We keep getting asked for a camera where no operator can stand: behind a goal, over a ring, at the end of a light boom. We run these jobs ourselves, so I'd like us to build our own motorised pan-tilt head, about 30 a year, that our crews can open and repair between matches. It hangs from the boom and carries up to 1.2 kg, sometimes 30 mm off balance. Our usual camera is 30 mm wide, 36 high and 220 long with its lens. It takes a 1/4-20 screw underneath and has an M4 thread in its side for the focus motor. Its cables run loose up the boom.

It should pan a full turn and tilt from 60 degrees up to straight down, at 90 degrees a second. A stored shot must come back within 0.1 degree, even after someone has knocked the head. Allow for 50 N on the lens from any side without anything breaking. When the desk's stop switch cuts the motor supply, the camera must stay where it points. It works in the rain, so IP65. Keep it under 200 mm wide and under 1.5 kg without the camera. Some of our booms clamp a 36 mm tube over 40 mm, some have a plate with four M4 on a 22 mm circle, and some a 3/8-16 screw between two 3 mm pins 15 mm apart. It has to fit all three. The desk gives 12 to 24 V, 24 W at most, and RS485.

I'd like to stay near 4,000 euros a head in parts and labour. We have lathes, mills, a laser, a press brake, welding and plastic printers. Our suppliers do castings, mouldings, forgings, extrusions, rubber, gears, circuit boards and finishing. Nobody we know lays up composites.

---

**What the camera asks of the axes**

With the camera on its screw, the lens front lies 163 mm ahead of the tilt axis.

- Tilt, holding: 1.2 kg × 9.81 × 0.030 m = 0.35 N m. Inertia is 1.2 × 0.22²/12 + 1.2 × 0.03² = 0.006 kg m². Reaching 90 degrees/s in 0.2 s adds 0.05 N m, so the axis needs 0.40 N m before the cradle's own weight and seal and cable drag.
- Pan: the yoke roughly doubles that inertia, so acceleration takes about 0.1 N m. Seal and cable drag come on top.
- Knock: 50 N × 0.163 m = 8.2 N m. Gears of this size stand 1 to 2 N m, so each axis needs a slipping clutch. The angle must be measured beyond it.

**Where the motors can go**

The clamps need a bare 36 mm tube, and the width limit leaves 100 mm each side of the middle.

| Choice | Taken | Also weighed | Why it loses |
|---|---|---|---|
| Camera support | two arms | one side arm | 1.2 kg at 49 mm puts 0.58 N m on a 4 mm wide bearing; a second one has no room beside the gear |
| Pan motor | in the tube, turning with the yoke | beside the tube, with a belt | needs its own sealed case and a sealed belt |
| | | fixed in the tube | its leads must cross the turning joint to reach the controller |
| Tilt drive | worm, motor lying across the axis | gearmotor on the axis | 63 mm body and 15 mm shaft, from a flange at 33 mm, end at 111 mm |
| Yoke | one hollow casting | solid arms | two 33 × 14 mm arms gain about 0.25 kg, which breaks the mass limit |
| | | carbon | no supplier |

The supply plug stands on the yoke and its cable winds loosely outside, as the camera's cables do. No wire crosses inside the pan joint.

**A pan unit inside 36 mm**

A 22 mm gearmotor with a 100:1 strain wave gearhead stands in a carrier on the spindle. Its output shaft is held still by the tube, through a bellows coupling and the clutch. At 0.5 N m it draws 0.5/(100 × 0.65 × 0.024) = 0.32 A. It is rated at 0.6 N m and runs at 105 degrees/s.

Two 6804 bearings sit 30 mm apart. The worst knock comes with the lens pointing down: 50 N × 372 mm = 18.6 N m, or about 670 N on the lower bearing. The spindle there is 20 mm with a 15 mm bore for the leads, and sees 35 MPa. A spacer faced to measure preloads the pair.

A fixed stop would allow only about 315 degrees, because dog and lug have width. A ring that floats 30 degrees each way adds 60, so the hard stops lie just beyond the full turn.

**A tilt drive that holds without power**

A 16 mm motor drives a single-start worm, a 20-tooth wheel and a 30:1 strain wave set: 600:1 in all. At 105 degrees/s the motor turns at 10,500 rpm. The rated 0.6 N m takes 0.45 A, and the gear set is rated at 0.9 N m. The worm's lead angle is atan(0.5/8) = 3.6 degrees, so it locks once friction exceeds about 0.06. The strain wave gear's drag helps.

The near bearing, a 6705, locates the cradle. The far one floats 0.4 mm each way, so the arms are not strained against each other. A sideways knock on the lens loads each with 8.2 N m/0.096 m = 85 N across the axis, and the near one also takes the 50 N endways.

The lens sweeps a 165 mm radius and the bridge plate lies at 157 mm, so the lens cannot pass under it. Travel is therefore 70 degrees up and 110 down. At 70 up the lens hood is 13 mm ahead of the bridge.

**Clutches and shot memory**

Both clutches are dry packs on a 7.05 mm mean radius with two friction faces. Pan: 2 × 0.3 × 340 N × 7.05 mm = 1.4 N m. Tilt: 395 N gives 1.7 N m, only just under the gear's 1.8 N m peak. Each nut is set by measured slip. Both 14-bit encoders (0.022 degree a step) read the joint itself, so a slipped clutch loses no stored shot.

**Pieces and how they are made**

At 30 a year, a 30,000 euro die would add 1,000 euros to each head of the first year. The cost aim therefore rules out die casting and moulding, and most pieces come from bar, tube or sheet.

| Pieces | Material | Process | What it asks of the shape |
|---|---|---|---|
| Yoke | A356 | investment casting, milled | 1.8 mm walls; core held through the openings; 0.4 mm stock on seats |
| Tube, sleeve, adapter, carrier, torque plate, housings, idle insert, rims, pod, locknut, bushes, small rings | 6061 | turning | related seats cut in one chucking |
| Spindle, dog sleeve, tilt shafts | 7075 | turning, milling | hard-anodised seal lands |
| Cradle, motor mount, clamp block, cover frames | 6061 | milling | few set-ups |
| Clutch hubs, worm collar | stainless 303 | turning | |
| Worm; wheel | 16MnCr5; phosphor bronze | turned and ground; hobbed | hard on soft |
| Stop ring; stop screw | brass; stainless 420 | turning | |
| Drums | PA12 | powder printing | carry no load; end 0.5 mm short so metal faces meet |
| Friction washers, panels, discs | phenolic laminate | laser | flat |
| Pressure washers; bridge plate; gaskets | stainless 304; 5052; foam | laser | flat |
| Boards | FR4 | etched, reflowed | |

Motors, strain wave set, coupling, bearings, seals, encoders, springs, connectors and safety cords are bought.

**Rain, wires and power**

Lip seals close the three turning joints, O-rings the round seams and foam the hatches. Screws that enter behind an O-ring carry their own seal, and threadlocker seals the threads under the hub caps. The control board hangs in the bridge, with a servo board behind each arm cover. Leads run through the hollow arms and the spindle. With both drives at their peaks the motors take 12 V × (0.64 + 0.75) A = 16.7 W. With the servo boards' own needs the motor rail draws 1.6 A, or 19.2 W, and the logic up to 1.2 W, about 20 W in all. With a limit of 0.94 A on both servo boards, motors and logic could come to 23.8 W, plus what the boards' own controllers take: 19.2 − 16.7 = 2.5 W, so 26.3 W in all, more than the desk gives. Tilt is therefore limited to 0.82 A and pan to 0.7 A, each by a resistor on its board. The boards differ only in that resistor, so each is marked with its axis. Even 8% high, as the driver chips may be, that is 12 V × 1.52 A × 1.08 + 2.5 W + 1.2 W = 23.4 W, and 8% low it still allows the peaks of 0.75 and 0.64 A.

**Assembly and repair**

1. Bond and pin the hub inserts into the yoke; fit worm, motor, pod, wheel, wave generator and circular spline.
2. Build each hub as a cartridge and fit it from between the arms.
3. Build the pan unit on the bench; hang the yoke from it by four M3, reached through the bridge hatch.
4. Fit boards, covers and caps, then the cradle and camera.
5. On the boom, noose and tie both safety cords.

The bridge plate's four screws open the control board. With that board out and the pan motor's lead unplugged behind the far arm's cover, the neck screws free the whole pan unit.

**Check against the brief**

| Target | Verdict |
|---|---|
| 1.2 kg, 30 mm off balance | not shown yet: 0.40 N m and about 0.02 for the cradle leave 0.18 of the rated 0.6 for seal and cable drag, to be measured |
| Usual camera | met: 30 mm wide in a 30.3 mm bed, on a captive 1/4-20 screw; the focus motor's clamp uses its M4 |
| 90 degrees/s | pan met: 1,500 rpm takes 3.8 of 12 V; tilt takes 8.1 V for 9,000 rpm, so its winding must be checked to be under 8.6 Ω; tilt on a 12 V supply, which loses some in diode and bridge, to be tested |
| Full turn; 60 up, 90 down | met: 360; 70 up, 110 down |
| Shot within 0.1 degree | open until the camera's bed is changed, then to be tested; worm play is estimated at 0.04 degree; a knock can turn the camera 0.3 degree in its bed (0.3 mm over 55 mm), unseen by the encoders, so the bed needs a side clamp, not in the model yet |
| 50 N on the lens | open until the tilt stop is changed (see below), then to be tested; clutches protect the gears |
| Holds without power | to be tested under vibration; there is no brake, and pan has only its gearhead's drag; an axis that creeps needs a brake |
| IP65 | to be tested |
| Under 200 mm wide | met: 178 mm over the cap screws |
| Under 1.5 kg | specified at 1.1 kg; the pieces add up to nearer 1.3 kg, and the safety cords add about 0.06 kg; to be weighed |
| Three boom fittings | met: 125 mm of bare 36 mm tube; four M4 on 22 mm; 3/8-16 between two 3.1 mm holes 15 mm apart |
| 12 to 24 V, 24 W, RS485 | met by calculation: about 20 W at both drives' peaks, 23.4 W at most with both at their limits of 0.82 and 0.7 A; the limits are to be tested |
| 4,000 euros | not costed; served by having no die castings or mouldings, one cast yoke and bought strain wave gears; quotes and labour must be added up before release |
| Repair between matches | not shown: hub inserts and worm bearings are bonded, so a crew must time each swap |

One weak spot I can't leave to the screws alone: on a top mounting, the worst knock puts 29 N m on the adapter's four M2.5 screws, up to about 570 N on one; if they gave way, the head would fall on whoever is below, and a cord round the adapter would not catch it. Two 3 mm steel safety cords therefore catch both yoke and camera. The upper one is noosed round the yoke's bridge and tied to the boom itself. The lower one is noosed round the camera and the cradle's tail together and tied to the bridge; it leaves beside the tilt axis, so tilting hardly pulls on it. Half a turn of pan takes up about 25 mm of the upper cord, which gets 40 mm of slack. Head and payload, 2.5 kg, falling that far bring 2.5 × 9.81 × 0.04 = 1.0 J. At about 1.7 kN/mm I estimate a pull of 1.8 kN, on a cord that breaks near 5 kN. No head is released before a drop test with full payload.

Weak spots that stay open:

- Sideways, the near arm alone locates the cradle. I estimate 27 N/mm, or about 20 Hz with full payload. If a boom shakes the picture at that rate, the arm needs thicker walls.
- The pan clutch slips right at the gearhead's 1.4 N m peak, so its setting matters. Both nuts must be backed off from the forces drawn: pan to 1.2 N m (285 N), tilt to 1.5 N m (355 N), still above the drives' peaks of 1.0 and 1.2.
- At the end of tilt, a 50 N knock pushes on the stop with 8.2 N m/6.6 mm = 1.2 kN, which can mark the aluminium slot and dent the far bearing. The stop must be redrawn farther out: at the flange's 14 mm radius it would take 0.6 kN.
- The worm starts in point contact and must run in.
- The pan tube needs many set-ups, and several screws are awkward to reach; costing and timed swaps must show what to simplify.

design.py (build123d, millimetres) builds the pieces and their assembly, and ends with product, the parts list, where each made piece names the folder of its shop programs. Its other words: bodies: what moves as one, the first standing still; joins: how the copies of a body hold; joints: a tree, each at 0 in the pose drawn; stops: copies that meet at the end of a range; couples: gears, screws, belts and cables; followers: pushed along until they touch; cables: drawn only; order: each copy with the way it comes from, and how far; show: about six seconds of the product at work; stands: false if it is held, hung or bolted down; mounted: what a wall, door or bench holds; pushed: stays until it is moved on; yearly: how many are made in a year; spec: the ratings, loads, sizes and flows of such a product; drives: what moves each axis; tools: tool points with their payload; unit: two parts of one bought reducer or screw. Part 1 of 3:

FILE: design.py
"""Miniature two-axis remote camera head: a hollow black yoke that hangs from a slim pan tube."""

import functools
import math
from typing import NamedTuple

from build123d import *


# Pan pieces are dimensioned by stations up from the tilt axis, hub pieces by stations out from the middle plane.
HEIGHT = 57.3  # the tilt axis over the lowest point
TILT_POSE, TUBE_TURN = 4.5, 10
PAN_RANGE = 180  # to each side
TILT_UP, TILT_DOWN, TILT_OVERRUN = 70, 110, 2  # from level; the hard stops lie beyond
SLIP, GLUE, PRESS = 0.03, 0.2, 0.01  # play of a pilot and of a bonded seat, and a bearing's interference, on the diameter
PITCH = {1.6: 0.35, 2: 0.4, 2.5: 0.45, 3: 0.5, 4: 0.7, 5: 0.8, 6.35: 1.27, 8: 0.5, 9.525: 1.5875}  # of the tapped holes
CLEAR = {1.6: 1.8, 2: 2.2, 2.5: 2.7, 3: 3.4, 4: 4.5}
CORD, THIN_CORD, GLAND_DEPTH, GLAND_W = 1.5, 1, 0.8, 1.4  # O-rings, and their grooves in cords: squeezed by a fifth, they fill 70%
RAMP = (0.45, 1.25)  # the 20 degree lead-in that a seal passes: across and along
SPOT_D, SPOT_DEPTH = 5.2, 0.2  # the flat seat of a self-sealing screw

# Yoke
WALL, EDGE_R = 1.8, 4
STOCK, CORE_PRINT, CORE_R = 0.4, 8, 0.8  # on the casting's machined faces; how far its core stands out of each opening, and the core's corners
ARM_IN, ARM_OUT, ARM_W = 66, 80, 33
YOKE_TOP, SHOULDER_UNDER, SHOULDER_R, ARMPIT_R = 181, 171, 19, 9
BOX_W, BOX_L, BOX_UNDER, BOX_BLEND_R = 39, 72, 159, 8
NECK_D, NECK_TOP, NECK_FLARE_R = 38.6, 198, 11
HUB_D, BOSS_IN, BOSS_OUT, BOSS_BLEND_R = 40, 63, 85.2, 2.5
COVER_W, COVER_L, COVER_R, COVER_Z, PAD_FACE = 35, 77, 6, 80, 84
PAD_SECTIONS = [(69, 6, 8), (73, 3, 11), (77, 1, 10), (80, 0.2, 4), (82, 0, 0.8), (PAD_FACE, 0, 0)]  # station, and how much narrower and longer than the cover
COVER_SCREWS = (26, 64)
COVER_OPENING, LOBE_R = (28, 70), 3.6
BOX_OPENING, BOX_SILL, PLATE_SCREWS = (31, 64), 4.4, (29, 62)
GASKET_T, REBATE, REBATE_RIM = 2, 1.35, 1  # closed-cell foam, squeezed by a third
SOCKET_Y, SOCKET_THREAD = -41, 8
SOCKET_BOSS_D, SOCKET_SEAT, SOCKET_BACK = 12.4, 185, 6.5  # the boss lifts the socket, so that its wires have 6 mm to turn in
POD_D, POD_Z, POD_TIP, POD_END_R = 25, 8, -60, 11
ROOT_D, POD_SEAM, POD_FLARE = 26, -32, 8
ROOT_SECTIONS = [(0, 0, 0, 0), (5, -0.3, 0.3, 0.6), (10, -0.3, 0.5, 2.4), (16, 2.4, 1, 6.5), (21, 8, 1, 8), (26, 16, 0, 6)]  # from the seam: how much narrower, lower and higher
POD_SOCKET, POD_SOCKET_L, POD_PLAY, POD_SPIGOT_L, POD_GLAND_AT, POD_SCREW_AT = 23.6, 10.4, 0.05, 9.8, 2.6, 7
POD_BORES = [(20, 21), (16, 24)]  # diameter, and depth from the seam
LEAD_SLOT_W, LEAD_SLOT_END, LEAD_ROOM_R, MOUNT_PLAY = 6, -12, 10.8, 0.5
DECK_UNDER, DECK_SEAT, DECK_BORE, NECK_ROOM = 186.5, 187, 15, (34.6, 44)  # the floor of the neck, by which the yoke hangs
COVER_TAP_L, PLATE_TAP_L, BOARD_TAP_L, BOSS_FLOOR, LAND_WALLS = 6.2, 4.7, 4.1, 3, 1.8  # a lid bears on a land round each screw

# Covers
PANEL_T, FRAME_T, FRAME_RIM, FRAME_EDGE, PLATE_T = 1, 2.5, 1.7, 0.4, 2
FRAME_WINDOW = (20, 56, 5)
CAP_FOOT, CAP_T, DISC_D, CAP_PCD = 85.5, 2, 35, 30
CAP_SPIGOT_D, CAP_SPIGOT_L, CAP_GLAND_AT, CAP_HOLLOW_D = 24, 4.6, 2.5, 19

# Boards
BOARD_T, BOARD_R, POST_D = 1.6, 2, 5.6
CONTROL_SIZE, CONTROL_Z = (28, 54), 170.4  # its parts hang down, toward the hatch
CONTROL_HOLES = [(x, y) for x in (-10.5, 10.5) for y in (-23.5, 23.5)]
CONTROL_SOCKETS = {"supply": (0, -23), "tilt servo": (7.5, -15.5), "pan servo": (0, 23), "tilt sensor": (-6.8, 15.5), "pan sensor": (-6.8, -15.5)}
SERVO_SIZE, SERVO_Y = (24, 54), 72.5
SERVO_HOLES = [(-8.8, 23.5), (8.8, -23.5)]
SERVO_SOCKETS = {"bus": (0, 23.3), "motor": (0, -23.3)}

# Pan unit
TUBE_D, RING_D, RING_TOP, SLEEVE_FOOT, SLEEVE_TOP = 36, 39, 201, 201.3, 276
SLEEVE_SCREW_Z, FLAT_Z, FLAT_W, FLAT_AF, FLAT_R, MARK_Z = 253, 220, 12, 32, 2, 318
TUBE_BORE, TUBE_TOP, ADAPTER_FOOT, ADAPTER_TOP, ADAPTER_SCREW_Z, O_RING_Z, CORD_GROOVE_D = 33, 425, 413, 434, 416.5, 422, 30
BOOM_PCD, BOOM_PIN_D, BOOM_PINS_APART = 22, 3.1, 15
BOOM_THREAD_D, BOOM_BOLT_D = 9.525, 4
TUBE_SPIGOT_D, TUBE_SPIGOT_BORE, TUBE_FOOT, TUBE_GLAND_Z = 33, 27.4, 248.3, 272
PAN_BEARING = (20, 32, 7)  # 6804
PAN_SEAL = (24, 32, 4)
LOWER_BEARING, UPPER_BEARING = 206, 236
PAN_PRELOAD = 0.1  # how much further apart the outer rings stand than the inner ones: the bearings' end play and 0.015 more
DOG_FOOT = UPPER_BEARING + PAN_BEARING[2]
FLANGE_FOOT, PAN_FLANGE_D, LIP_D, LIP_T, NECK_PCD, NECK_GLAND_Z = 191, 33, 35, 1, 24, 195
SPINDLE_BORES, JOURNAL_TOP, SPINDLE_NOSE_D, SPINDLE_TIP_D, SPINDLE_TOP = [(15, 244), (10.5, 294)], 250, 16, 14, 294
KEY, KEY_Z, KEY_SEAT, KEYED_FROM = (3, 10), 271, 1.8, 264  # DIN 6885 A 3 x 3 x 10
NUT_D, NUT_AF, NUT_THREAD_L, NUT_SCREW_Z = 21.8, 19, 5.5, 291.8
DOG_SLEEVE_D, DOG_R, DOG_TOP, DOG_W, SMALL_CUTTER_R = 23.8, 14.3, 247.7, 5, 1.1
STOP_RING_D, STOP_RING_BORE, STOP_RING_TOP, TAB_TOP, LUG_R, RING_FLOAT = 31.8, 29.2, 248, 251, 12.4, 30
CARRIER_D, CARRIER_BORE, CARRIER_FOOT, CARRIER_SCREW_Z, COLLAR_TOP, CARRIER_TOP = 26.6, 22.4, 277, 280.5, 284, 369
CHANNEL_W, CHANNEL_FOOT, CHANNEL_FLOOR = 6, 298, 10.5
PAN_MOTOR_D, PAN_MOTOR_L, PAN_MOTOR_FACE, PAN_MOTOR_PCD, PAN_MOTOR_PILOT, PAN_MOTOR_SHAFT, PAN_MOTOR_SHAFT_L = 22, 63, 365, 17, 10, 5, 15
COUPLING_D, COUPLING_L, COUPLING_HUB, SHAFT_FLAT = 19, 26, 7, 0.5
COUPLING_FOOT = PAN_MOTOR_FACE + PAN_MOTOR_SHAFT_L - COUPLING_HUB
READ_HEAD_PCD, PAN_MAGNET, PAN_MAGNET_Z, SKIRT_D, TORQUE_RIM = 21, (21, 27, 3), 373, 28.8, 5

# Slip clutches, from the face of the hub; both run dry, and differ only in how far their nuts are drawn
CLUTCH_D, CLUTCH_BORE, CLUTCH_ROOM, HUB_FLANGE_T, STEM_D, STEM_L, STEM_PITCH, STEM_FLAT = 16, 12, 16.3, 2, 8, 9.8, 0.75, 3.3
FRICTION_T, CLUTCH_WEB, PRESSURE_T, TAKE_UP, CLUTCH_NUT = 0.5, 2.5, 1.5, 1, (10, 2.4)
SPRING_T, SPRING_FREE, SPRINGS = 0.6, 1.05, 3  # DIN 2093 B 16, in series
SPRING_FITTED = (0.79, 0.73)  # pan 340 N, tilt 395 N: at a friction of 0.3 they slip at 1.4 and 1.7 N m; each nut is set by the measured slip
PRESSURE_AT = 2 * FRICTION_T + CLUTCH_WEB
STEM_FLAT_AT = PRESSURE_AT - TAKE_UP
PAN_CLUTCH = COUPLING_FOOT + COUPLING_L + HUB_FLANGE_T

# Tilt hubs
DRUM_END, SEAM_T, STOP_Y, STOP_HEAD_D, STOP_TOP = 40, 1, 53, 6.5, 29.5
SEAM = BOSS_IN - SEAM_T
DRUM_GAP = 0.5  # a sintered drum ends short of the outer seam ring, so that each hub is drawn up on its metal faces
INSERT_D, INSERT_PLAY, INSERT_FOOT, INSERT_FACE, INSERT_PCD, INSERT_SCREW_SEAT = 37, 0.1, 59, CAP_FOOT, 32, 77.5
HUB_PIN, HUB_PIN_AT = (3, 6), 65.5  # it clocks an insert in a slot under the yoke's boss
TILT_BEARING, TILT_SEAL, IDLE_BEARING_AT, IDLE_FLOAT = (15, 24, 5), (18, 24, 3), 44.3, 0.4  # 6802
DRIVE_BEARING, DRIVE_SEAL, DRIVE_BEARING_AT = (25, 32, 4), (28, 35, 4), 47  # 6705
SNAP_T, SNAP_W, SNAP_GROOVE = 0.6, 1.5, (0.4, 0.7)  # spiral retaining rings, which have no lugs; depth and width of their grooves
BARREL_THREAD, BARREL_FROM, BARREL_TO, BARREL_MOUTH = (34, 0.75), 55.3, 59, 34.6  # the near hub screws onto the worm housing
TILT_FLANGE_D, TILT_FLANGE_END, TILT_PCD, PILOT_D, PILOT_L, DOWEL_D, DOWEL_L = 28, 38, 23, 17, 2.6, 2, 10
STOP_SEAT, STOP_TIP_D, STOP_TIP_R, STOP_NECK_D, STOP_NECK_L, STOP_SLOT = 18, 4, 5.7, 3.9, 1.5, (1, 1.2)
ARC_FLOOR, ARC_END, ARC_CUTTER_R, NOSE_D = 50.5, 56, 1.6, 8
TILT_MAGNET, NOSE_END, SENSOR_AT, SENSOR_PCD, SENSOR_LEAD_Y = (6, 2.5), 64, 66, 16, 73

# Strain wave gear in the near drum: component set, size 8
WAVE_RATIO, SPLINE_D, SPLINE_T, SPLINE_PCD, CUP_D, CUP_L, CUP_WALL, CUP_ROOM = 30, 30, 4.5, 25.5, 20.4, 17, 0.4, 22
CUP_BOSS, CUP_SEAT, CUP_PIN_PCD, CUP_PIN_L = (4.3, 12.3, 2.7), 1.5, 8.6, 5
SPRING_PIN_WALL, SPRING_PIN_SLIT = 0.4, 0.2  # ISO 8752, as fitted; a pin shears at 1400 N, and bears 200 N when the clutch slips
GENERATOR_T, GENERATOR_HUB_D, GENERATOR_FLAT = 5, 7, 2.1
CUP_FOOT = SEAM - CUP_L
TILT_CLUTCH = CUP_FOOT - HUB_FLANGE_T

# Worm stage, which drives the wave generator; along x from the wheel's axis
MODULE, TEETH, WORM_PITCH_D, PRESSURE_ANGLE, BACKLASH = 0.5, 20, 8, 20, 0.02
WORM_Y, WORM_Z, WORM_L, WHEEL_W = 72.5, (MODULE * TEETH + WORM_PITCH_D) / 2, 8, 5
LEAD = math.pi * MODULE
LEAD_ANGLE = math.degrees(math.atan(MODULE / WORM_PITCH_D))
NOSE_BEARING, NOSE_BEARING_X, WHEEL_NOSE_AT = (3, 7, 3), 5, 76  # 683, on the worm and on the wheel
THRUST_BEARING, THRUST_BEARING_X = (5, 11, 5), -12.5  # 685
WHEEL_BEARING, WHEEL_BEARING_AT = (5, 13, 4), 63  # 695
COLLAR_D, WORM_TAIL, COLLAR_SCREW_X, INNER_RING_LAND, WHEEL_ROOM = 8.6, -16, -14.4, 6.6, 11.8
MOUNT_FACE, MOUNT_BACK, MOUNT_FLOOR = -14, -18, -16.3
MOUNT_W, MOUNT_FOOT, MOUNT_R, MOUNT_BORE, MOUNT_SLOT, MOUNT_SCREWS = 16.4, -12, 6, 9.4, 3.4, [(-4, -9.2), (4, -9.2)]
TILT_MOTOR_D, TILT_MOTOR_L, TILT_MOTOR_PCD, TILT_MOTOR_PILOT, TILT_MOTOR_SHAFT, TILT_MOTOR_SHAFT_L = 16, 36.5, 13, 6, 3, 7.5

# Cradle and payload, from the tilt axis with the camera level
CRADLE_W, CRADLE_WALL, CRADLE_FRONT, CRADLE_TOP, CRADLE_UNDER, SWEEP_FROM, EAR_R, EAR_BLEND_R, CRADLE_R = 66, 3, 70, 4, -19.5, 18, 16, 6.5, 4
FLOOR_REAR, FLOOR_TOP, SEAT_Z, TAIL_REAR = 14, -15.5, -16.5, -23
SLOT_FROM, SLOT_TO, SLOT_W, CAMERA_THREAD, SCREW_NECK, SCREW_PROUD = -16, 44, 4.8, 6.35, (4.5, 3.3), 4.5  # for a captive 1/4-20 camera screw (ISO 1222)
SENSOR_DROP, RELIEF_FROM, RELIEF_W, RELIEF_R = 1.5, 62, 36, 3.5  # the bed is sunk for the camera's sensor block
CAMERA_W, CAMERA_REAR, CAMERA_FRONT, CAMERA_TOP, CAMERA_SCREW_X, LENS_Z = 30, -58, 101, 17.5, 29, 2.5
CAMERA_BED = CAMERA_W + 0.3
C_MOUNT = (25.4, 25.4 / 32)  # 1 inch x 32
LENS_MOTOR_D, LENS_MOTOR_OUT, LENS_MOTOR_Z, LENS_MOTOR_REAR = 14, 8.2, 6.5, 36
CLAMP_X, CLAMP_L, CLAMP_T, CLAMP_FOOT, CLAMP_TOP, CLAMP_SCREW_Z, CLAMP_SLIT = 89.5, 14, 17.4, -14.5, 17, -3.8, 1
BNC_X, BNC_Y, BNC_LEAN, SYNC_LEAN, PLUG_L, VIDEO_BOOT_L, SYNC_BOOT_L = -49, 7.5, 15, 30, 20, 19, 27
SUPPLY_PLUG_L, SUPPLY_BOOT_L = 12, 22
FERRULE_D, FERRULE_L = 6.5, 6  # under a plug's boot
JACKS = [*[Location((BNC_X, y, CAMERA_TOP), (0, BNC_LEAN, 0)) for y in (-BNC_Y, BNC_Y)], Location((BNC_X, 0, SEAT_Z), (0, 180 + SYNC_LEAN, 0)) * Pos(0, 0, 2)]

UP, DOWN = (Align.CENTER, Align.CENTER, Align.MIN), (Align.CENTER, Align.CENTER, Align.MAX)


def polar(radius, angle):
    return radius * math.cos(math.radians(angle)), radius * math.sin(math.radians(angle))


def corners(width, length):
    return [(x * width / 2, y * length / 2) for x in (-1, 1) for y in (-1, 1)]


def rod(d, z0, z1, at=(0, 0), mode=Mode.ADD):
    with Locations((*at, z0)):
        Cylinder(d / 2, z1 - z0, align=UP, mode=mode)


class Step(NamedTuple):
    """One diameter of a turned piece, up to a station. A groove has square edges, unless broken chamfers them; a pitch makes it a thread; ramp leads it in at its start (-1) or its end (1)."""
    d: float
    to: float
    groove: bool = False
    pitch: float = 0
    ramp: int = 0
    broken: bool = False


class Turned(NamedTuple):
    """A turned piece: its steps from the station that is its z = 0, and the lead-in chamfer on its edges."""
    start: float
    outside: list
    inside: list = []
    edge: float = 0.3

    @property
    def length(self):
        return self.outside[-1].to - self.start

    def contour(self, inner=False):
        """The outside or the bore as (radius, z), with chamfers."""
        steps, metal, points, z0 = (self.inside or [Step(0, self.outside[-1].to)]) if inner else self.outside, 1 if inner else -1, [], 0
        for k, step in enumerate(steps):
            r, z1 = step.d / 2, step.to - self.start
            for z, way, other in ((z0, 1, steps[k - 1] if k else None), (z1, -1, steps[k + 1] if k + 1 < len(steps) else None)):
                drop = (other.d / 2 - r) * metal if other else 9
                size = 0 if r == 0 or drop < 0.15 or other and other.groove and not other.broken else min(round(0.6 * step.pitch, 1) or self.edge, drop, (z1 - z0) / 3)
                across, along = RAMP if step.ramp == -way else (size, size)
                for point in ([(r + metal * across, z), (r, z + way * along)][::way] if size else [(r, z)]):
                    if not points or math.dist(points[-1], point) > 1e-6:
                        points.append(point)
            z0 = z1
        return points

    def revolve(self):
        bore = self.contour(True)
        with BuildSketch(Plane.XZ) as section:
            Polygon(*self.contour(), *[p for k, p in enumerate(bore) if p[0] or 0 < k < len(bore) - 1 or not bore[1 if k == 0 else -2][0]][::-1], align=None)
        revolve(section.sketch, Axis.Z)

    def axial(self, station, pcd, angles, way):
        return [((*polar(pcd / 2, a), station - self.start), (0, 0, way)) for a in angles]

    def radial(self, station, d, angles):
        return [((*polar(d / 2, a), station - self.start), (*polar(-1, a), 0)) for a in angles]


class Holes(NamedTuple):
    """Like holes: (mouth, direction) of each; kind is drill, flat (a flat bottom), tap or ream; sink is a 90 degree countersink's diameter."""
    places: list
    d: float
    depth: float
    kind: str = "drill"
    sink: float = 0

    @property
    def pilot(self):
        """Diameter and depth of the drill."""
        return {"tap": (self.d - PITCH.get(self.d, 0), self.depth + 3 * PITCH.get(self.d, 0)), "ream": (self.d - 0.2, self.depth + 0.6)}.get(self.kind, (self.d, self.depth))


def drill(*groups):
    for holes in groups:
        d, depth = holes.pilot
        with BuildPart(mode=Mode.PRIVATE) as hole:
            rod(holes.d, -0.01, holes.depth)
            if depth > holes.depth:
                rod(d, 0, depth)
            if holes.kind != "flat":
                with Locations((0, 0, depth)):
                    Cone(d / 2, 0, 0.3 * d, align=UP)
            if holes.sink:
                Cone(holes.sink / 2, 0, holes.sink / 2, align=UP)
        with Locations(*[Plane(at, z_dir=along) for at, along in holes.places]):
            add(hole.part, mode=Mode.SUBTRACT)


def turned(steps, *holes, about=None):
    """Revolves the steps and drills the holes; about names another station as z = 0."""
    with BuildPart() as piece:
        steps.revolve()
        drill(*holes)
    if about is not None:
        with BuildPart() as shifted:
            add(Pos(0, 0, steps.start - about) * piece.part)
        return shifted.part
    return piece.part


def gland(d, play, station, cord=CORD):
    """A spigot for a bore of diameter d, up to the far side of its O-ring's groove."""
    return [Step(d - play, station - GLAND_W * cord / 2), Step(d - 2 * GLAND_DEPTH * cord, station + GLAND_W * cord / 2, groove=True)]


def flats(across, z, length, count=2):
    """Cuts flats this far from the axis, from z up."""
    with Locations((0, 0, z)), PolarLocations(across, count):
        Box(4 * across, 4 * across, length, align=(Align.MIN, Align.CENTER, Align.MIN), mode=Mode.SUBTRACT)


def ring(bore, d, width, edge=0):
    return turned(Turned(0, [Step(d, width)], [Step(bore, width)], edge))


# ---------------------------------------------------------------- yoke and covers

def arm_face(side, y):
    """The plane at a station of the near (-1) or far (1) arm, with its origin on the tilt axis, z outward and y up."""
    return Plane((0, side * y, 0), x_dir=(-side, 0, 0), z_dir=(0, side, 0))


def lobed_opening(opening, screws):
    """A hatch whose corners leave a lobe round each screw."""
    with BuildSketch() as hatch:
        Rectangle(*opening)
        with Locations(*corners(screws[0] + 2 * LOBE_R, screws[1] + 2 * LOBE_R)):
            RectangleRounded(4 * LOBE_R, 4 * LOBE_R, LOBE_R, mode=Mode.SUBTRACT)
    return hatch.sketch


@functools.cache
def yoke_band(wall):
    """Arms, shoulders and bridge box; with a wall, the room inside them."""
    out, inner, top, under, box = ARM_OUT - wall, ARM_IN + wall, YOKE_TOP - wall, SHOULDER_UNDER + wall, BOX_L / 2 - wall
    wide, slim, foot, sill = BOX_W / 2 - wall, ARM_W / 2 - wall, 5, BOX_UNDER + (BOX_SILL if wall else 0)
    with BuildPart() as band:
        with BuildSketch(Plane.YZ) as front:
            half = [(box, sill), (box, under), (inner, under), (inner, foot), (out, foot), (out, top)]
            Polygon(*half, *[(-y, z) for y, z in half[::-1]], align=None)
            for (y, z), radius in (((box, under), min(BOX_BLEND_R + wall, under - sill)), ((inner, under), ARMPIT_R + wall), ((out, top), SHOULDER_R - wall)):
                fillet([v for v in front.vertices() if math.dist((abs(v.X), v.Y), (y, z)) < 0.01], radius)
        extrude(amount=BOX_W, both=True)
        with BuildSketch():  # the shoulders narrow from the box to the arms
            with BuildLine():
                near, far, end = BOX_L / 2 + 1, ARM_IN - 1, ARM_OUT + 1
                for k in (1, -1):
                    Line((k * wide, -near), (k * wide, near))
                    Line((-slim, k * end), (slim, k * end))
                    for side in (1, -1):
                        Spline((k * wide, side * near), (k * slim, side * far), tangents=[(0, side), (0, side)])
                        Line((k * slim, side * far), (k * slim, side * end))
            make_face()
        extrude(amount=NECK_TOP, mode=Mode.INTERSECT)
        cheeks = [e for f in band.faces() if abs(f.normal_at().X) > 0.7 for e in f.edges()]
        fillet([e for e in cheeks if sum(e.is_same(other) for other in cheeks) == 1 and min(abs(e.bounding_box().max.Z - z) for z in (foot, sill)) > 0.01], EDGE_R - wall)
        if wall:
            fillet(band.edges().filter_by_position(Axis.Z, sill - 0.01, sill + 0.01).filter_by(lambda e: e.bounding_box().size.Z < 0.01), CORE_R)
    return band.part


@functools.cache
def yoke_skin():
    """The yoke's outer body: band, hub bosses, cover pads, flared neck, socket boss and the root of the pod."""
    with BuildPart() as skin:
        add(yoke_band(0))
        for side in (-1, 1):
            with Locations(arm_face(side, 0)):
                rod(HUB_D, BOSS_IN, BOSS_OUT)
        on_boss = lambda p: abs(math.hypot(p.X, p.Z) - HUB_D / 2) < 0.01 and p.Z > 5 and ARM_IN - 0.01 < abs(p.Y) < ARM_OUT + 0.01
        fillet([e for e in skin.edges() if all(on_boss(e @ t) for t in (0, 0.5, 1))], BOSS_BLEND_R)
        for side in (-1, 1):  # the pads grow out of the arms' sides
            for y, narrower, longer in PAD_SECTIONS:
                with BuildSketch(arm_face(side, y)), Locations((0, COVER_Z)):
                    RectangleRounded(COVER_W - narrower, COVER_L + longer, COVER_R + longer / 2)
            loft()
        foot = YOKE_TOP - 0.3
        for turn in (0, 15, 30, 45, 60, 72):  # the neck flares along the bridge
            out, drop = NECK_FLARE_R * (1 - math.cos(math.radians(turn))), NECK_FLARE_R * math.sin(math.radians(turn))
            with BuildSketch(Plane.XY.offset(foot + NECK_FLARE_R * math.sin(math.radians(72)) - drop)):
                Ellipse(NECK_D / 2 - 0.01, NECK_D / 2 + out * 1.3)
        flare = loft(mode=Mode.PRIVATE)
        add(flare)
        extrude(flare.faces().sort_by(Axis.Z)[0], amount=EDGE_R)
        rod(NECK_D, foot + 8, NECK_TOP)
        rod(SOCKET_BOSS_D, YOKE_TOP - 1, SOCKET_SEAT, at=(0, SOCKET_Y))
        for x, narrower, low, high in ROOT_SECTIONS:
            with BuildSketch(Plane.YZ.offset(POD_SEAM + x)), Locations((-WORM_Y, POD_Z + (high - low) / 2)):
                Ellipse((ROOT_D - narrower) / 2, (ROOT_D + low + high) / 2 + 0.001)
        loft()
    return skin.part


def mount_outline(play=0):
    """The tilt motor's mount about the worm's axis; with play, the way that it takes through the yoke."""
    with BuildSketch() as outline:
        with Locations((0, MOUNT_FOOT - play)):
            Rectangle(MOUNT_W + 2 * play, play - MOUNT_FOOT, align=(Align.CENTER, Align.MIN))
        fillet(outline.vertices().group_by(Axis.Y)[0], MOUNT_R + play)
        Circle(MOUNT_W / 2 + play)
    return outline.sketch


def worm_plane(x):
    """The plane across the worm's axis, z forward and y up."""
    return Plane((x, -WORM_Y, WORM_Z), x_dir=(0, 1, 0), z_dir=(1, 0, 0))


POD_FACE = Plane((POD_SEAM, -WORM_Y, POD_Z), z_dir=(1, 0, 0))
HUB_SEAT_D, DRUM_ROOM = INSERT_D + INSERT_PLAY, HUB_D + 0.6
NECK_SCREWS, FOUR, THREE, TWO = (45, 135, 225, 315), (0, 90, 180, 270), (90, 210, 330), (0, 180)


@functools.cache
def yoke_core():
    """What the casting's ceramic core leaves free: the hollow with its hatches and rebates, and the seats less their stock"""
    with BuildPart() as core:
        add(yoke_band(WALL))
        for side in (-1, 1):
            with Locations(arm_face(side, 0)):
                rod(HUB_SEAT_D - 2 * STOCK, BOSS_IN - CORE_PRINT, BOSS_OUT + CORE_PRINT)
                for x, z in SERVO_HOLES:  # posts for the servo board
                    rod(POST_D, ARM_IN, SERVO_Y, at=(x, COVER_Z + z), mode=Mode.SUBTRACT)
                for x, z in corners(*COVER_SCREWS):  # blind bosses
                    rod(POST_D, PAD_FACE - COVER_TAP_L - BOSS_FLOOR, ARM_OUT, at=(x, COVER_Z + z), mode=Mode.SUBTRACT)
            hatch = arm_face(side, PAD_FACE - REBATE).location * Pos(0, COVER_Z)
            extrude(hatch * lobed_opening(COVER_OPENING, COVER_SCREWS), ARM_OUT - WALL - PAD_FACE, dir=(0, side, 0))
            extrude(hatch * rebate_outline(COVER_W, COVER_L, COVER_R), REBATE + CORE_PRINT, dir=(0, side, 0))
            with Locations(arm_face(side, 0)):
                for x, z in corners(*COVER_SCREWS):
                    rod(2.5 + LAND_WALLS, PAD_FACE - REBATE, PAD_FACE + STOCK, at=(x, COVER_Z + z), mode=Mode.SUBTRACT)
        with Locations(arm_face(-1, 0)):  # room for the seam ring and the drum
            rod(DRUM_ROOM, BOSS_IN - CORE_PRINT, BOSS_IN - STOCK)
        extrude(Pos(0, 0, BOX_UNDER) * lobed_opening(BOX_OPENING, PLATE_SCREWS), BOX_SILL + 1, dir=(0, 0, 1))
        extrude(Pos(0, 0, BOX_UNDER - CORE_PRINT) * rebate_outline(BOX_W, BOX_L, EDGE_R), REBATE + CORE_PRINT)
        for at in corners(*PLATE_SCREWS):  # lands and blind bosses
            rod(2 + LAND_WALLS, BOX_UNDER - STOCK, BOX_UNDER + REBATE, at=at, mode=Mode.SUBTRACT)
            rod(POST_D, BOX_UNDER + BOX_SILL - 1, BOX_UNDER + PLATE_TAP_L + BOSS_FLOOR, at=at, mode=Mode.SUBTRACT)
        for z, length in ((YOKE_TOP - EDGE_R - 1, NECK_ROOM[1]), (YOKE_TOP - 1, NECK_ROOM[1]), (DECK_UNDER, NECK_ROOM[0] + 0.5)):  # up into the neck
            with BuildSketch(Plane.XY.offset(z)):
                Ellipse(NECK_ROOM[0] / 2, length / 2)
        loft(ruled=True)
        fillet(core.edges().group_by(Axis.Z)[-1], CORE_R)
        for at in CONTROL_HOLES:  # posts for the control board
            rod(POST_D, CONTROL_Z + BOARD_T, DECK_UNDER, at=at, mode=Mode.SUBTRACT)
        with Locations(POD_FACE):
            rod(POD_SOCKET - 2 * STOCK, -CORE_PRINT, POD_SOCKET_L - STOCK)
        floor = POD_SEAM + POD_SOCKET_L - 1
        extrude(worm_plane(floor) * mount_outline(MOUNT_PLAY), -floor - 1, dir=(1, 0, 0))
        with BuildSketch(worm_plane(floor)):  # the tilt motor's lead climbs round the motor and over the mount into the arm
            Circle(LEAD_ROOM_R)
            Rectangle(POD_D, POD_D, align=(Align.MAX, Align.MIN), mode=Mode.INTERSECT)
        extrude(amount=MOUNT_BACK - floor)
        with Locations(worm_plane(floor)):
            Box(LEAD_SLOT_W, LEAD_ROOM_R + 0.1, LEAD_SLOT_END - floor, align=(Align.CENTER, Align.MIN, Align.MIN))
    return core.part


def on_arm(side, station, spots):
    """Mouths that look into an arm, about the middle of its cover."""
    return [(tuple(arm_face(side, station).from_local_coords((x, COVER_Z + z))), (0, -side, 0)) for x, z in spots]


def upright(z, spots, way):
    return [((*at, z), (0, 0, way)) for at in spots]


def arm_taps(side):
    return Holes(on_arm(side, PAD_FACE, corners(*COVER_SCREWS)), 2.5, COVER_TAP_L, "tap"), Holes(on_arm(side, SERVO_Y, SERVO_HOLES), 2, BOARD_TAP_L, "tap")


NECK_SPOTS = [polar(NECK_PCD / 2, angle) for angle in NECK_SCREWS]
NECK_RECESS = Holes(upright(NECK_TOP, [(0, 0)], -1), PAN_FLANGE_D, NECK_TOP - FLANGE_FOOT, "flat")
NECK_HOLES = Holes(upright(FLANGE_FOOT, NECK_SPOTS, -1), CLEAR[3], FLANGE_FOOT - DECK_UNDER + 0.3)
NECK_SEATS = Holes(upright(DECK_UNDER, NECK_SPOTS, 1), 6.4, DECK_SEAT - DECK_UNDER, "flat")
NECK_DOWEL = Holes(upright(FLANGE_FOOT, [(NECK_PCD / 2, 0)], -1), DOWEL_D, NECK_HOLES.depth, "ream")
DECK_HOLE = Holes(NECK_RECESS.places, DECK_BORE, NECK_TOP - DECK_UNDER + 0.3, "flat")
SOCKET_TAP = Holes(upright(SOCKET_SEAT, [(0, SOCKET_Y)], -1), SOCKET_THREAD, SOCKET_BACK + 0.4, "tap")
PLATE_TAPS = Holes(upright(BOX_UNDER, corners(*PLATE_SCREWS), 1), 2, PLATE_TAP_L, "tap")
CONTROL_TAPS = Holes(upright(CONTROL_Z + BOARD_T, CONTROL_HOLES, 1), 2, BOARD_TAP_L, "tap")
POD_SEAT = Holes([(tuple(POD_FACE.origin), (1, 0, 0))], POD_SOCKET, POD_SOCKET_L, "flat")
POD_SPOT = Holes(upright(POD_Z - ROOT_D / 2 - 1, [(POD_SEAM + POD_SCREW_AT, -WORM_Y)], 1), SPOT_D, 1, "flat")
POD_HOLE = POD_SPOT._replace(d=CLEAR[2.5], depth=3, kind="drill")


def pin_slot(side):
    """The slot under a hub's boss, open toward the cradle."""
    with BuildSketch(Plane.XY.offset(-HUB_D / 2)) as slot, Locations((0, side * BOSS_IN)):
        SlotCenterToCenter(2 * (HUB_PIN_AT + 0.5 - BOSS_IN), HUB_PIN[0] + SLIP, rotation=90)
    return slot.sketch


def lead_in(mouth, d, across, along):
    with Locations(mouth):
        Cone(d / 2 + across, d / 2, along, align=UP, mode=Mode.SUBTRACT)


def make_yoke():
    """One hollow investment casting about the crossing of the two axes. It hangs by four screws through the floor of its neck."""
    with BuildPart() as yoke:
        add(yoke_skin())
        add(yoke_core(), mode=Mode.SUBTRACT)
        for side in (-1, 1):
            with Locations(arm_face(side, 0)):
                rod(HUB_SEAT_D, BOSS_IN - 1, BOSS_OUT, mode=Mode.SUBTRACT)
                rod(DRUM_ROOM, BOSS_IN - 1, BOSS_IN, mode=Mode.SUBTRACT)
            lead_in(arm_face(side, BOSS_IN), HUB_SEAT_D, STOCK, STOCK)
            extrude(pin_slot(side), HUB_PIN[0], dir=(0, 0, 1), mode=Mode.SUBTRACT)
            drill(*arm_taps(side))
        drill(NECK_RECESS, DECK_HOLE, NECK_HOLES, NECK_SEATS, NECK_DOWEL, SOCKET_TAP, PLATE_TAPS, CONTROL_TAPS, POD_SEAT, POD_SPOT, POD_HOLE)
        for seat in (NECK_RECESS, POD_SEAT):
            lead_in(Plane(seat.places[0][0], z_dir=seat.places[0][1]), seat.d, *RAMP)
    return yoke.part


POD_L = POD_SEAM - POD_TIP
POD_BLANK = Turned(-POD_SPIGOT_L, [*gland(POD_SOCKET, POD_PLAY, -POD_GLAND_AT, THIN_CORD), Step(POD_SOCKET - POD_PLAY, 0), Step(ROOT_D, POD_L)], [*[Step(*bore) for bore in POD_BORES], Step(0, POD_L)], 0.2)
POD_TAP = Holes(POD_BLANK.radial(-POD_SCREW_AT, POD_SOCKET, [180]), 2.5, 2.8, "tap")


def make_pod():
    """The domed cover of the tilt motor, along z from its spigot with x up. One sealing screw from below holds it."""
    with BuildPart() as pod:
        POD_BLANK.revolve()
        with BuildSketch(Plane.XZ) as waste:
            Polygon((ROOT_D / 2, POD_SPIGOT_L + 1), (POD_D / 2, POD_SPIGOT_L + POD_FLARE), (POD_D / 2, POD_BLANK.length), (0, POD_BLANK.length), (0, POD_BLANK.length + 1),
                    (ROOT_D, POD_BLANK.length + 1), (ROOT_D, POD_SPIGOT_L + 1), align=None)
            fillet(waste.vertices().sort_by_distance((POD_D / 2, POD_BLANK.length))[0], POD_END_R)
        revolve(axis=Axis.Z, mode=Mode.SUBTRACT)
        drill(POD_TAP)
    return pod.part


DRUM = Turned(DRUM_END + SEAM_T, [Step(HUB_D, SEAM - DRUM_GAP)], [Step(INSERT_D + GLUE, SEAM - DRUM_GAP)], 0.2)


def make_drum():
    return turned(DRUM)


def make_stop_drum():
    return turned(DRUM, Holes(DRUM.radial(STOP_Y, HUB_D, [90]), STOP_HEAD_D + 0.4, 3, "flat"))


def rebate_outline(width, length, radius, play=0):
    with BuildSketch() as outline:
        RectangleRounded(width - 2 * (REBATE_RIM + play), length - 2 * (REBATE_RIM + play), radius - REBATE_RIM - play)
    return outline.sketch


def hatch_gasket(size, opening, screws, screw_d):
    with BuildPart() as gasket:
        extrude(rebate_outline(*size, 0.2), GASKET_T)
        extrude(lobed_opening(opening, screws), GASKET_T, mode=Mode.SUBTRACT)
        for at in corners(*screws):
            rod(screw_d + LAND_WALLS + 0.1, 0, GASKET_T, at=at, mode=Mode.SUBTRACT)
    return gasket.part


def make_cover_gasket():
    return hatch_gasket((COVER_W, COVER_L, COVER_R), COVER_OPENING, COVER_SCREWS, 2.5)


def make_bridge_gasket():
    return hatch_gasket((BOX_W, BOX_L, EDGE_R), BOX_OPENING, PLATE_SCREWS, 2)


PANEL_SIZE = (COVER_W - 2 * FRAME_RIM, COVER_L - 2 * FRAME_RIM, COVER_R - FRAME_RIM)
FRAME_HOLES = Holes([((x, y, FRAME_T - PANEL_T), (0, 0, -1)) for x, y in corners(*COVER_SCREWS)], CLEAR[2.5], FRAME_T)
PLATE_HOLES = Holes([((x, y, 0), (0, 0, 1)) for x, y in corners(*PLATE_SCREWS)], CLEAR[2], PLATE_T + 0.5, sink=4.5)


def make_cover_frame():
    with BuildPart() as frame:
        with BuildSketch():
            RectangleRounded(COVER_W, COVER_L, COVER_R)
            RectangleRounded(*FRAME_WINDOW, mode=Mode.SUBTRACT)
        extrude(amount=FRAME_T)
        chamfer(frame.faces().sort_by(Axis.Z)[-1].outer_wire().edges(), FRAME_EDGE)
        with BuildSketch(Plane.XY.offset(FRAME_T)):
            RectangleRounded(*PANEL_SIZE)
        extrude(amount=-PANEL_T, mode=Mode.SUBTRACT)
        drill(FRAME_HOLES)
    return frame.part


def make_cover_panel():
    width, length, radius = PANEL_SIZE
    with BuildPart() as panel:
        with BuildSketch():
            RectangleRounded(width - GLUE, length - GLUE, radius - GLUE / 2)
            with Locations(*corners(*COVER_SCREWS)):
                Circle(CLEAR[2.5] / 2, mode=Mode.SUBTRACT)
        extrude(amount=PANEL_T)
    return panel.part


def make_bridge_plate():
    with BuildPart() as plate:
        with BuildSketch():
            RectangleRounded(BOX_W, BOX_L, EDGE_R)
        extrude(amount=PLATE_T)
        drill(PLATE_HOLES)
    return plate.part


CAP_FACE, CAP_GLAND, CAP_HOLLOW_END = CAP_FOOT + CAP_T, CAP_FOOT - CAP_GLAND_AT, CAP_FOOT - 0.5
HUB_RIM = Turned(CAP_FOOT - CAP_SPIGOT_L, [*gland(CAP_SPIGOT_D, 0.1, CAP_GLAND), Step(CAP_SPIGOT_D - 0.1, CAP_FOOT), Step(HUB_D, CAP_FACE, ramp=1)],
                 [Step(CAP_HOLLOW_D, CAP_HOLLOW_END), Step(0, CAP_FACE - PANEL_T), Step(DISC_D + GLUE, CAP_FACE)])
RIM_HOLES = Holes(HUB_RIM.axial(CAP_FACE - PANEL_T, CAP_PCD, (0, 180), -1), CLEAR[2.5], CAP_T)


def make_hub_rim():
    return turned(HUB_RIM, RIM_HOLES)


def make_hub_disc():
    with BuildPart() as disc:
        with BuildSketch():
            Circle(DISC_D / 2)
            with PolarLocations(CAP_PCD / 2, 2):
                Circle(CLEAR[2.5] / 2, mode=Mode.SUBTRACT)
        extrude(amount=PANEL_T)
    return disc.part


def bare_board(size, holes):
    with BuildPart() as board:
        with BuildSketch():
            RectangleRounded(*size, BOARD_R)
            with Locations(*holes):
                Circle(CLEAR[2] / 2, mode=Mode.SUBTRACT)
        extrude(amount=BOARD_T)
    return board.part


def make_control_board():
    return bare_board(CONTROL_SIZE, CONTROL_HOLES)


def make_servo_board():
    return bare_board(SERVO_SIZE, SERVO_HOLES)


# ---------------------------------------------------------------- slip clutch

def stem(shoulder):
    """The steps of a clutch stem: its seat, which ends well short of the pressure washer, then M8 x 0.75 for the adjusting nut."""
    return [Step(CLUTCH_BORE - SLIP, shoulder + STEM_FLAT_AT), Step(STEM_D, shoulder + PRESSURE_AT + PRESSURE_T), Step(STEM_D, shoulder + STEM_L, pitch=STEM_PITCH)]


def make_friction_washer():
    return ring(CLUTCH_BORE + 0.2, CLUTCH_D, FRICTION_T)


WASHER_SLOT = (2 * STEM_FLAT + SLIP, STEM_D + 0.2, 1.5)


def make_pressure_washer():
    """Its hole is broached to fit the stem's flats."""
    with BuildPart() as washer:
        with BuildSketch():
            Circle(CLUTCH_D / 2)
            RectangleRounded(*WASHER_SLOT, mode=Mode.SUBTRACT)
        extrude(amount=PRESSURE_T)
    return washer.part


# ---------------------------------------------------------------- pan unit

JOURNAL, SEAT = PAN_BEARING[:2]
NECK_RING = Turned(NECK_TOP + 0.1, [Step(RING_D, RING_TOP)], [Step(PAN_FLANGE_D + 0.1, RING_TOP - LIP_T), Step(LIP_D + 0.1, RING_TOP)])


def make_neck_ring():
    """The bright ring: it lies between the spindle's lip and the neck, and carries no load."""
    return turned(NECK_RING)


SPINDLE = Turned(FLANGE_FOOT, [*gland(PAN_FLANGE_D, SLIP, NECK_GLAND_Z), Step(PAN_FLANGE_D - SLIP, RING_TOP - LIP_T), Step(LIP_D, RING_TOP), Step(PAN_SEAL[0], LOWER_BEARING, ramp=1),
                               Step(JOURNAL, DOG_FOOT - 0.5), Step(JOURNAL - SLIP, JOURNAL_TOP), Step(SPINDLE_NOSE_D - SLIP, CARRIER_FOOT + 1.5), Step(SPINDLE_TIP_D, COLLAR_TOP - 1, groove=True),
                               Step(SPINDLE_NOSE_D, COLLAR_TOP + NUT_THREAD_L, pitch=1), Step(SPINDLE_TIP_D, SPINDLE_TOP)], [Step(*bore) for bore in SPINDLE_BORES])
SPINDLE_TAPS = Holes(SPINDLE.axial(FLANGE_FOOT, NECK_PCD, [angle - TUBE_TURN for angle in NECK_SCREWS], 1), 3, 6.8, "tap")
SPINDLE_DOWEL = Holes(SPINDLE.axial(FLANGE_FOOT, NECK_PCD, [-TUBE_TURN], 1), DOWEL_D, 6, "ream")
KEY_FLOOR = SPINDLE_NOSE_D / 2 - KEY_SEAT


def key_outline(z=0):
    with BuildSketch(Plane.YZ.offset(KEY_FLOOR)) as outline, Locations((0, z)):
        SlotOverall(KEY[1], KEY[0], rotation=90)
    return outline.sketch


def make_pan_spindle():
    """Its flange is the yoke's pilot. Four blind M3 and a dowel lie inside the neck's O-ring, and the keyseat is timed to the dowel."""
    with BuildPart() as spindle:
        SPINDLE.revolve()
        extrude(key_outline(KEY_Z - FLANGE_FOOT), KEY[0], dir=(1, 0, 0), mode=Mode.SUBTRACT)
        drill(SPINDLE_TAPS, SPINDLE_DOWEL)
    return spindle.part


SPACER = Turned(LOWER_BEARING + PAN_BEARING[2], [Step(JOURNAL + 3, UPPER_BEARING)], [Step(JOURNAL + 0.2, UPPER_BEARING)], 0.2)


def make_bearing_spacer():
    """Faced to measure for each head, to 0.015 under the gap that the inner rings leave when their end play is taken up; the locknut then preloads both bearings."""
    return turned(SPACER)


SLEEVE = Turned(SLEEVE_FOOT, [Step(TUBE_D, SLEEVE_TOP)], [Step(SEAT - PRESS, SPACER.start - PAN_PRELOAD), Step(SEAT - 3, UPPER_BEARING), Step(SEAT - PRESS, TUBE_FOOT - 0.2), Step(TUBE_SPIGOT_D, SLEEVE_TOP, ramp=1)])
SLEEVE_HOLES = Holes(SLEEVE.radial(SLEEVE_SCREW_Z, TUBE_D, TWO), CLEAR[2.5], 2.5)
SLEEVE_SPOTS = Holes(SLEEVE_HOLES.places, SPOT_D, SPOT_DEPTH, "flat")


def make_pan_sleeve():
    with BuildPart() as sleeve:
        SLEEVE.revolve()
        with BuildSketch(Plane.XZ):  # two spanner flats
            with Locations(*[(side * (FLAT_AF / 2 + 5), FLAT_Z - SLEEVE_FOOT) for side in (-1, 1)]):
                RectangleRounded(10, FLAT_W, FLAT_R)
        extrude(amount=TUBE_D, both=True, mode=Mode.SUBTRACT)
        drill(SLEEVE_HOLES, SLEEVE_SPOTS)
    return sleeve.part


DOG_SLEEVE = Turned(DOG_FOOT, [Step(JOURNAL + 3.2, DOG_FOOT + 0.7), Step(2 * DOG_R, DOG_TOP), Step(DOG_SLEEVE_D, CARRIER_FOOT), Step(CARRIER_BORE - SLIP, COLLAR_TOP)],
                    [Step(JOURNAL, KEYED_FROM), Step(SPINDLE_NOSE_D, COLLAR_TOP)], 0.2)
DOG_SLEEVE_TAPS = Holes(DOG_SLEEVE.radial(CARRIER_SCREW_Z, CARRIER_BORE, THREE), 2, 4.2, "tap")
KEYWAY_TO = KEY_FLOOR + KEY[0] + 0.2


def dog_outline():
    """The sleeve's collar, with the dog that pushes the stop ring."""
    with BuildSketch() as outline:
        Circle(DOG_SLEEVE_D / 2 + 0.1)
        Rectangle(DOG_W, DOG_R + 1, align=(Align.CENTER, Align.MAX))
        Circle(DOG_R + 0.1, mode=Mode.INTERSECT)
        fillet(outline.vertices().filter_by(lambda v: abs(abs(v.X) - DOG_W / 2) < 0.01), SMALL_CUTTER_R)
    return outline.sketch


def make_dog_sleeve():
    """Piloted on the spindle at both ends and keyed to it, so the stops and the encoder keep their angle to the lens. It carries the motor carrier."""
    with BuildPart() as sleeve:
        DOG_SLEEVE.revolve()
        with BuildSketch() as waste:
            Circle(DOG_R + 2)
            add(dog_outline(), mode=Mode.SUBTRACT)
        extrude(waste.sketch, DOG_TOP - DOG_FOOT, mode=Mode.SUBTRACT)
        Box(KEYWAY_TO, KEY[0] + SLIP, DOG_SLEEVE.length, align=(Align.MIN, Align.CENTER, Align.MIN), mode=Mode.SUBTRACT)
        drill(DOG_SLEEVE_TAPS)
    return sleeve.part


LOCKNUT = Turned(COLLAR_TOP, [Step(NUT_D, SPINDLE_TOP)], [Step(SPINDLE_NOSE_D, COLLAR_TOP + NUT_THREAD_L + 0.5, pitch=1), Step(SPINDLE_NOSE_D - 1, SPINDLE_TOP)], 0.2)
LOCKNUT_SET = Holes(LOCKNUT.radial(NUT_SCREW_Z, NUT_D, [90]), 2.5, 4.4, "tap")


def make_locknut():
    """Clamps the dog sleeve and both pan bearings; no torque passes through it."""
    with BuildPart() as nut:
        LOCKNUT.revolve()
        flats(NUT_AF / 2, LOCKNUT.length / 2, LOCKNUT.length)
        drill(LOCKNUT_SET)
    return nut.part


STOP_RING = Turned(DOG_FOOT, [Step(STOP_RING_D, TAB_TOP)], [Step(2 * LUG_R, TAB_TOP)], 0.1)


def stop_ring_room():
    """The stop ring's bore, with its lug."""
    with BuildSketch() as room:
        Circle(STOP_RING_BORE / 2)
        with Locations((0, LUG_R - 1)):
            Rectangle(DOG_W, 5, align=(Align.CENTER, Align.MIN), mode=Mode.SUBTRACT)
        Circle(LUG_R - 0.1)
        fillet(room.vertices().filter_by(lambda v: v.Y > LUG_R), SMALL_CUTTER_R)
        fillet(room.vertices().filter_by(lambda v: abs(abs(v.X) - DOG_W / 2) < 0.01 and v.Y < LUG_R), SMALL_CUTTER_R / 2)
    return room.sketch


def make_stop_ring():
    """Floats between the dog and the tube's notch, so that the pan makes more than a full turn."""
    with BuildPart() as stop:
        STOP_RING.revolve()
        extrude(stop_ring_room(), STOP_RING.length, mode=Mode.SUBTRACT)
        with BuildSketch(Plane.XY.offset(STOP_RING_TOP - DOG_FOOT)):
            Circle(STOP_RING_D)
            Rectangle(DOG_W, STOP_RING_D, align=(Align.CENTER, Align.MIN), mode=Mode.SUBTRACT)
        extrude(amount=TAB_TOP - STOP_RING_TOP, mode=Mode.SUBTRACT)
    return stop.part


CARRIER = Turned(CARRIER_FOOT, [Step(CARRIER_D, CARRIER_TOP)], [Step(CARRIER_BORE, PAN_MOTOR_FACE), Step(PAN_MOTOR_PILOT, CARRIER_TOP)], 0.2)
CARRIER_HOLES = Holes(CARRIER.radial(CARRIER_SCREW_Z, CARRIER_D, THREE), CLEAR[2], 3, sink=4.9)
MOTOR_HOLES = Holes(CARRIER.axial(CARRIER_TOP, PAN_MOTOR_PCD, THREE, -1), CLEAR[2], CARRIER_TOP - PAN_MOTOR_FACE + 0.5)

MOTOR_SEATS = Holes(MOTOR_HOLES.places, 4.1, 2.2, "flat")
READ_HEAD_TAPS = Holes(CARRIER.axial(CARRIER_TOP, READ_HEAD_PCD, (30, 150), -1), 2, CARRIER_TOP - PAN_MOTOR_FACE + 0.8, "tap")


def make_motor_carrier():
    """Holds the pan gearmotor, shaft up; a channel in its side takes the encoder's lead past the motor."""
    with BuildPart() as carrier:
        CARRIER.revolve()
        with BuildSketch(Plane.XZ.offset(CHANNEL_FLOOR)), Locations((0, CARRIER.length)):
            SlotCenterToCenter(2 * (CARRIER_TOP - CHANNEL_FOOT), CHANNEL_W, rotation=90)
        extrude(amount=CARRIER_D, mode=Mode.SUBTRACT)
        drill(CARRIER_HOLES, MOTOR_HOLES, MOTOR_SEATS, READ_HEAD_TAPS)
    return carrier.part


CLUTCH_HUB = Turned(COUPLING_FOOT + COUPLING_L - COUPLING_HUB + 0.3, [Step(PAN_MOTOR_SHAFT - 0.02, PAN_CLUTCH - HUB_FLANGE_T), Step(CLUTCH_D, PAN_CLUTCH), *stem(PAN_CLUTCH)], edge=0.2)
SHANK_FLAT_L = COUPLING_HUB - 1


def make_clutch_hub():
    """The torque plate centres it, and its shank stands in the bellows coupling."""
    with BuildPart() as hub:
        CLUTCH_HUB.revolve()
        flats(STEM_FLAT, PAN_CLUTCH + STEM_FLAT_AT - CLUTCH_HUB.start, STEM_L)
        flats(PAN_MOTOR_SHAFT / 2 - SHAFT_FLAT, 0, SHANK_FLAT_L, 1)
    return hub.part


WEB_FOOT = PAN_CLUTCH + FRICTION_T
TORQUE_SCREW_Z = WEB_FOOT + TORQUE_RIM / 2
TORQUE_PLATE = Turned(PAN_MAGNET_Z, [Step(SKIRT_D, WEB_FOOT), Step(TUBE_BORE - 0.05, WEB_FOOT + TORQUE_RIM)],
                      [Step(PAN_MAGNET[1] + 0.1, PAN_MAGNET_Z + PAN_MAGNET[2]), Step(PAN_MAGNET[1] - 1, WEB_FOOT), Step(CLUTCH_BORE, WEB_FOOT + CLUTCH_WEB), Step(CLUTCH_ROOM, WEB_FOOT + TORQUE_RIM)], 0.2)
TORQUE_TAPS = Holes(TORQUE_PLATE.radial(TORQUE_SCREW_Z, TUBE_BORE, TWO), 2.5, 5.4, "tap")


def make_torque_plate():
    """Screwed into the tube; the clutch grips its web, and its skirt reaches down round the coupling with the encoder's magnet."""
    return turned(TORQUE_PLATE, TORQUE_TAPS)


TUBE = Turned(TUBE_FOOT, [*gland(TUBE_SPIGOT_D, SLIP, TUBE_GLAND_Z), Step(TUBE_SPIGOT_D - SLIP, SLEEVE_TOP), Step(TUBE_D, TUBE_TOP)], [Step(TUBE_SPIGOT_BORE, SLEEVE_TOP + 3), Step(TUBE_BORE, TUBE_TOP, ramp=1)])
TUBE_TAPS = Holes(TUBE.radial(SLEEVE_SCREW_Z, TUBE_SPIGOT_D, TWO), 2.5, 3.8, "tap")
TORQUE_HOLES = Holes(TUBE.radial(TORQUE_SCREW_Z, TUBE_D, TWO), CLEAR[2.5], 3)
TORQUE_SPOTS = Holes(TORQUE_HOLES.places, SPOT_D, SPOT_DEPTH, "flat")
ADAPTER_HOLES = Holes(TUBE.radial(ADAPTER_SCREW_Z, TUBE_D, FOUR), CLEAR[2.5], 3)
ADAPTER_SPOTS = Holes(ADAPTER_HOLES.places, SPOT_D, SPOT_DEPTH, "flat")
ZERO_MARK = Holes(TUBE.radial(MARK_Z, TUBE_D, [-5]), 2, 0.2)
NOTCH_DEPTH = TAB_TOP + 0.4 - TUBE_FOOT


def notch_outline():
    """The notch in the tube's foot; its flanks lie against the stop ring's tab at either end of its float."""
    with BuildSketch() as notch:
        for angle in (-RING_FLOAT, RING_FLOAT):
            Rectangle(DOG_W, TUBE_D, rotation=angle, align=(Align.CENTER, Align.MIN))
        Polygon((0, 0), polar(TUBE_D, 90 - RING_FLOAT), polar(TUBE_D, 90 + RING_FLOAT), align=None)
    return notch.sketch


def make_pan_tube():
    """A boom clamp may grip 40 mm of it, below the screws."""
    with BuildPart() as tube:
        TUBE.revolve()
        extrude(notch_outline(), NOTCH_DEPTH, dir=(0, 0, 1), mode=Mode.SUBTRACT)
        drill(TUBE_TAPS, TORQUE_HOLES, TORQUE_SPOTS, ADAPTER_HOLES, ADAPTER_SPOTS, ZERO_MARK)
    return tube.part


ADAPTER = Turned(ADAPTER_FOOT, [*gland(TUBE_BORE, 0.05, O_RING_Z), Step(TUBE_BORE - 0.05, TUBE_TOP), Step(TUBE_D, TUBE_TOP + 2.5),
                                Step(CORD_GROOVE_D, ADAPTER_TOP - 2.5, groove=True, broken=True), Step(TUBE_D, ADAPTER_TOP)])
ADAPTER_TAPS = Holes(ADAPTER.radial(ADAPTER_SCREW_Z, TUBE_BORE, FOUR), 2.5, 5.5, "tap")
BOOM_THREAD = Holes([((0, 0, ADAPTER.length), (0, 0, -1))], BOOM_THREAD_D, 11, "tap", BOOM_THREAD_D + 2 * ADAPTER.edge)  # 3/8-16 UNC, ISO 1222
BOOM_PINS = Holes(ADAPTER.axial(ADAPTER_TOP, BOOM_PINS_APART, [angle - TUBE_TURN for angle in TWO], -1), BOOM_PIN_D, 4, sink=BOOM_PIN_D + 2 * ADAPTER.edge)  # for the locating pins of an ARRI 3/8 mount
BOOM_BOLTS = Holes(ADAPTER.axial(ADAPTER_TOP, BOOM_PCD, [angle - TUBE_TURN for angle in NECK_SCREWS], -1), BOOM_BOLT_D, 8, "tap", BOOM_BOLT_D + 2 * ADAPTER.edge)


def make_boom_adapter():
    """Closes the tube. The boom's plate takes it by four M4, or by a captive 3/8 screw between two pins, so it can't turn. Its groove has broken edges, but a cord there would not hold the head if the screws below it gave way, so the upper safety cord runs from the boom itself to the yoke's bridge."""
    return turned(ADAPTER, ADAPTER_TAPS, BOOM_THREAD, BOOM_PINS, BOOM_BOLTS)


# ---------------------------------------------------------------- tilt hubs

SHAFT, BORE = TILT_BEARING[:2]
IDLE_SCREWS = NECK_SCREWS
DRIVE_BEARING_END, SEAM_GLAND_AT = DRIVE_BEARING_AT + DRIVE_BEARING[2], BARREL_TO + GLAND_W * THIN_CORD / 2
INSERT_STEPS, CAP_BORE = [Step(HUB_D, BOSS_IN), Step(INSERT_D, INSERT_FACE, ramp=1)], Step(CAP_SPIGOT_D, INSERT_FACE, ramp=1)
WORM_HOUSING = Turned(DRIVE_BEARING_END, [Step(DRIVE_BEARING[1] - SLIP, BARREL_FROM), Step(BARREL_THREAD[0], BARREL_TO, pitch=BARREL_THREAD[1]), gland(BARREL_MOUTH, 0, SEAM_GLAND_AT, THIN_CORD)[1],
                                          Step(BARREL_MOUTH - 0.1, SEAM), *INSERT_STEPS],
                      [Step(SPLINE_D, SEAM), Step(CUP_ROOM, SEAM + 0.6), Step(WHEEL_BEARING[1] - PRESS, WHEEL_BEARING_AT + WHEEL_BEARING[2]), Step(WHEEL_ROOM, WHEEL_NOSE_AT - 0.4),
                       Step(NOSE_BEARING[1], HUB_RIM.start - 0.3), CAP_BORE], 0.2)
IDLE_INSERT = Turned(INSERT_FOOT, [Step(BORE - SLIP, SEAM), *INSERT_STEPS], [Step(BORE - 2.6, SENSOR_AT - 3), Step(NOSE_D + 3, SENSOR_AT), CAP_BORE], 0.2)
HUB_PIN_FOOT = HUB_D / 2 - 0.2 - HUB_PIN[1]


def insert_holes(insert):
    """In a hub insert: the cap's threads, and the seat of the pin that clocks it."""
    return Holes(insert.axial(INSERT_FACE, CAP_PCD, TWO, -1), 2.5, 5, "tap"), Holes(insert.radial(HUB_PIN_AT, INSERT_D, [270]), HUB_PIN[0], INSERT_D / 2 - HUB_PIN_FOOT, "ream")


def along_worm(x, spots=((0, 0),)):
    """Mouths in the worm housing that look forward, across from the worm's axis."""
    return [((x, WORM_Z + up, WORM_Y - across - WORM_HOUSING.start), (1, 0, 0)) for across, up in spots]


THRUST_SEAT = Holes(along_worm(MOUNT_FACE), THRUST_BEARING[1], THRUST_BEARING_X + THRUST_BEARING[2] - MOUNT_FACE, "flat")
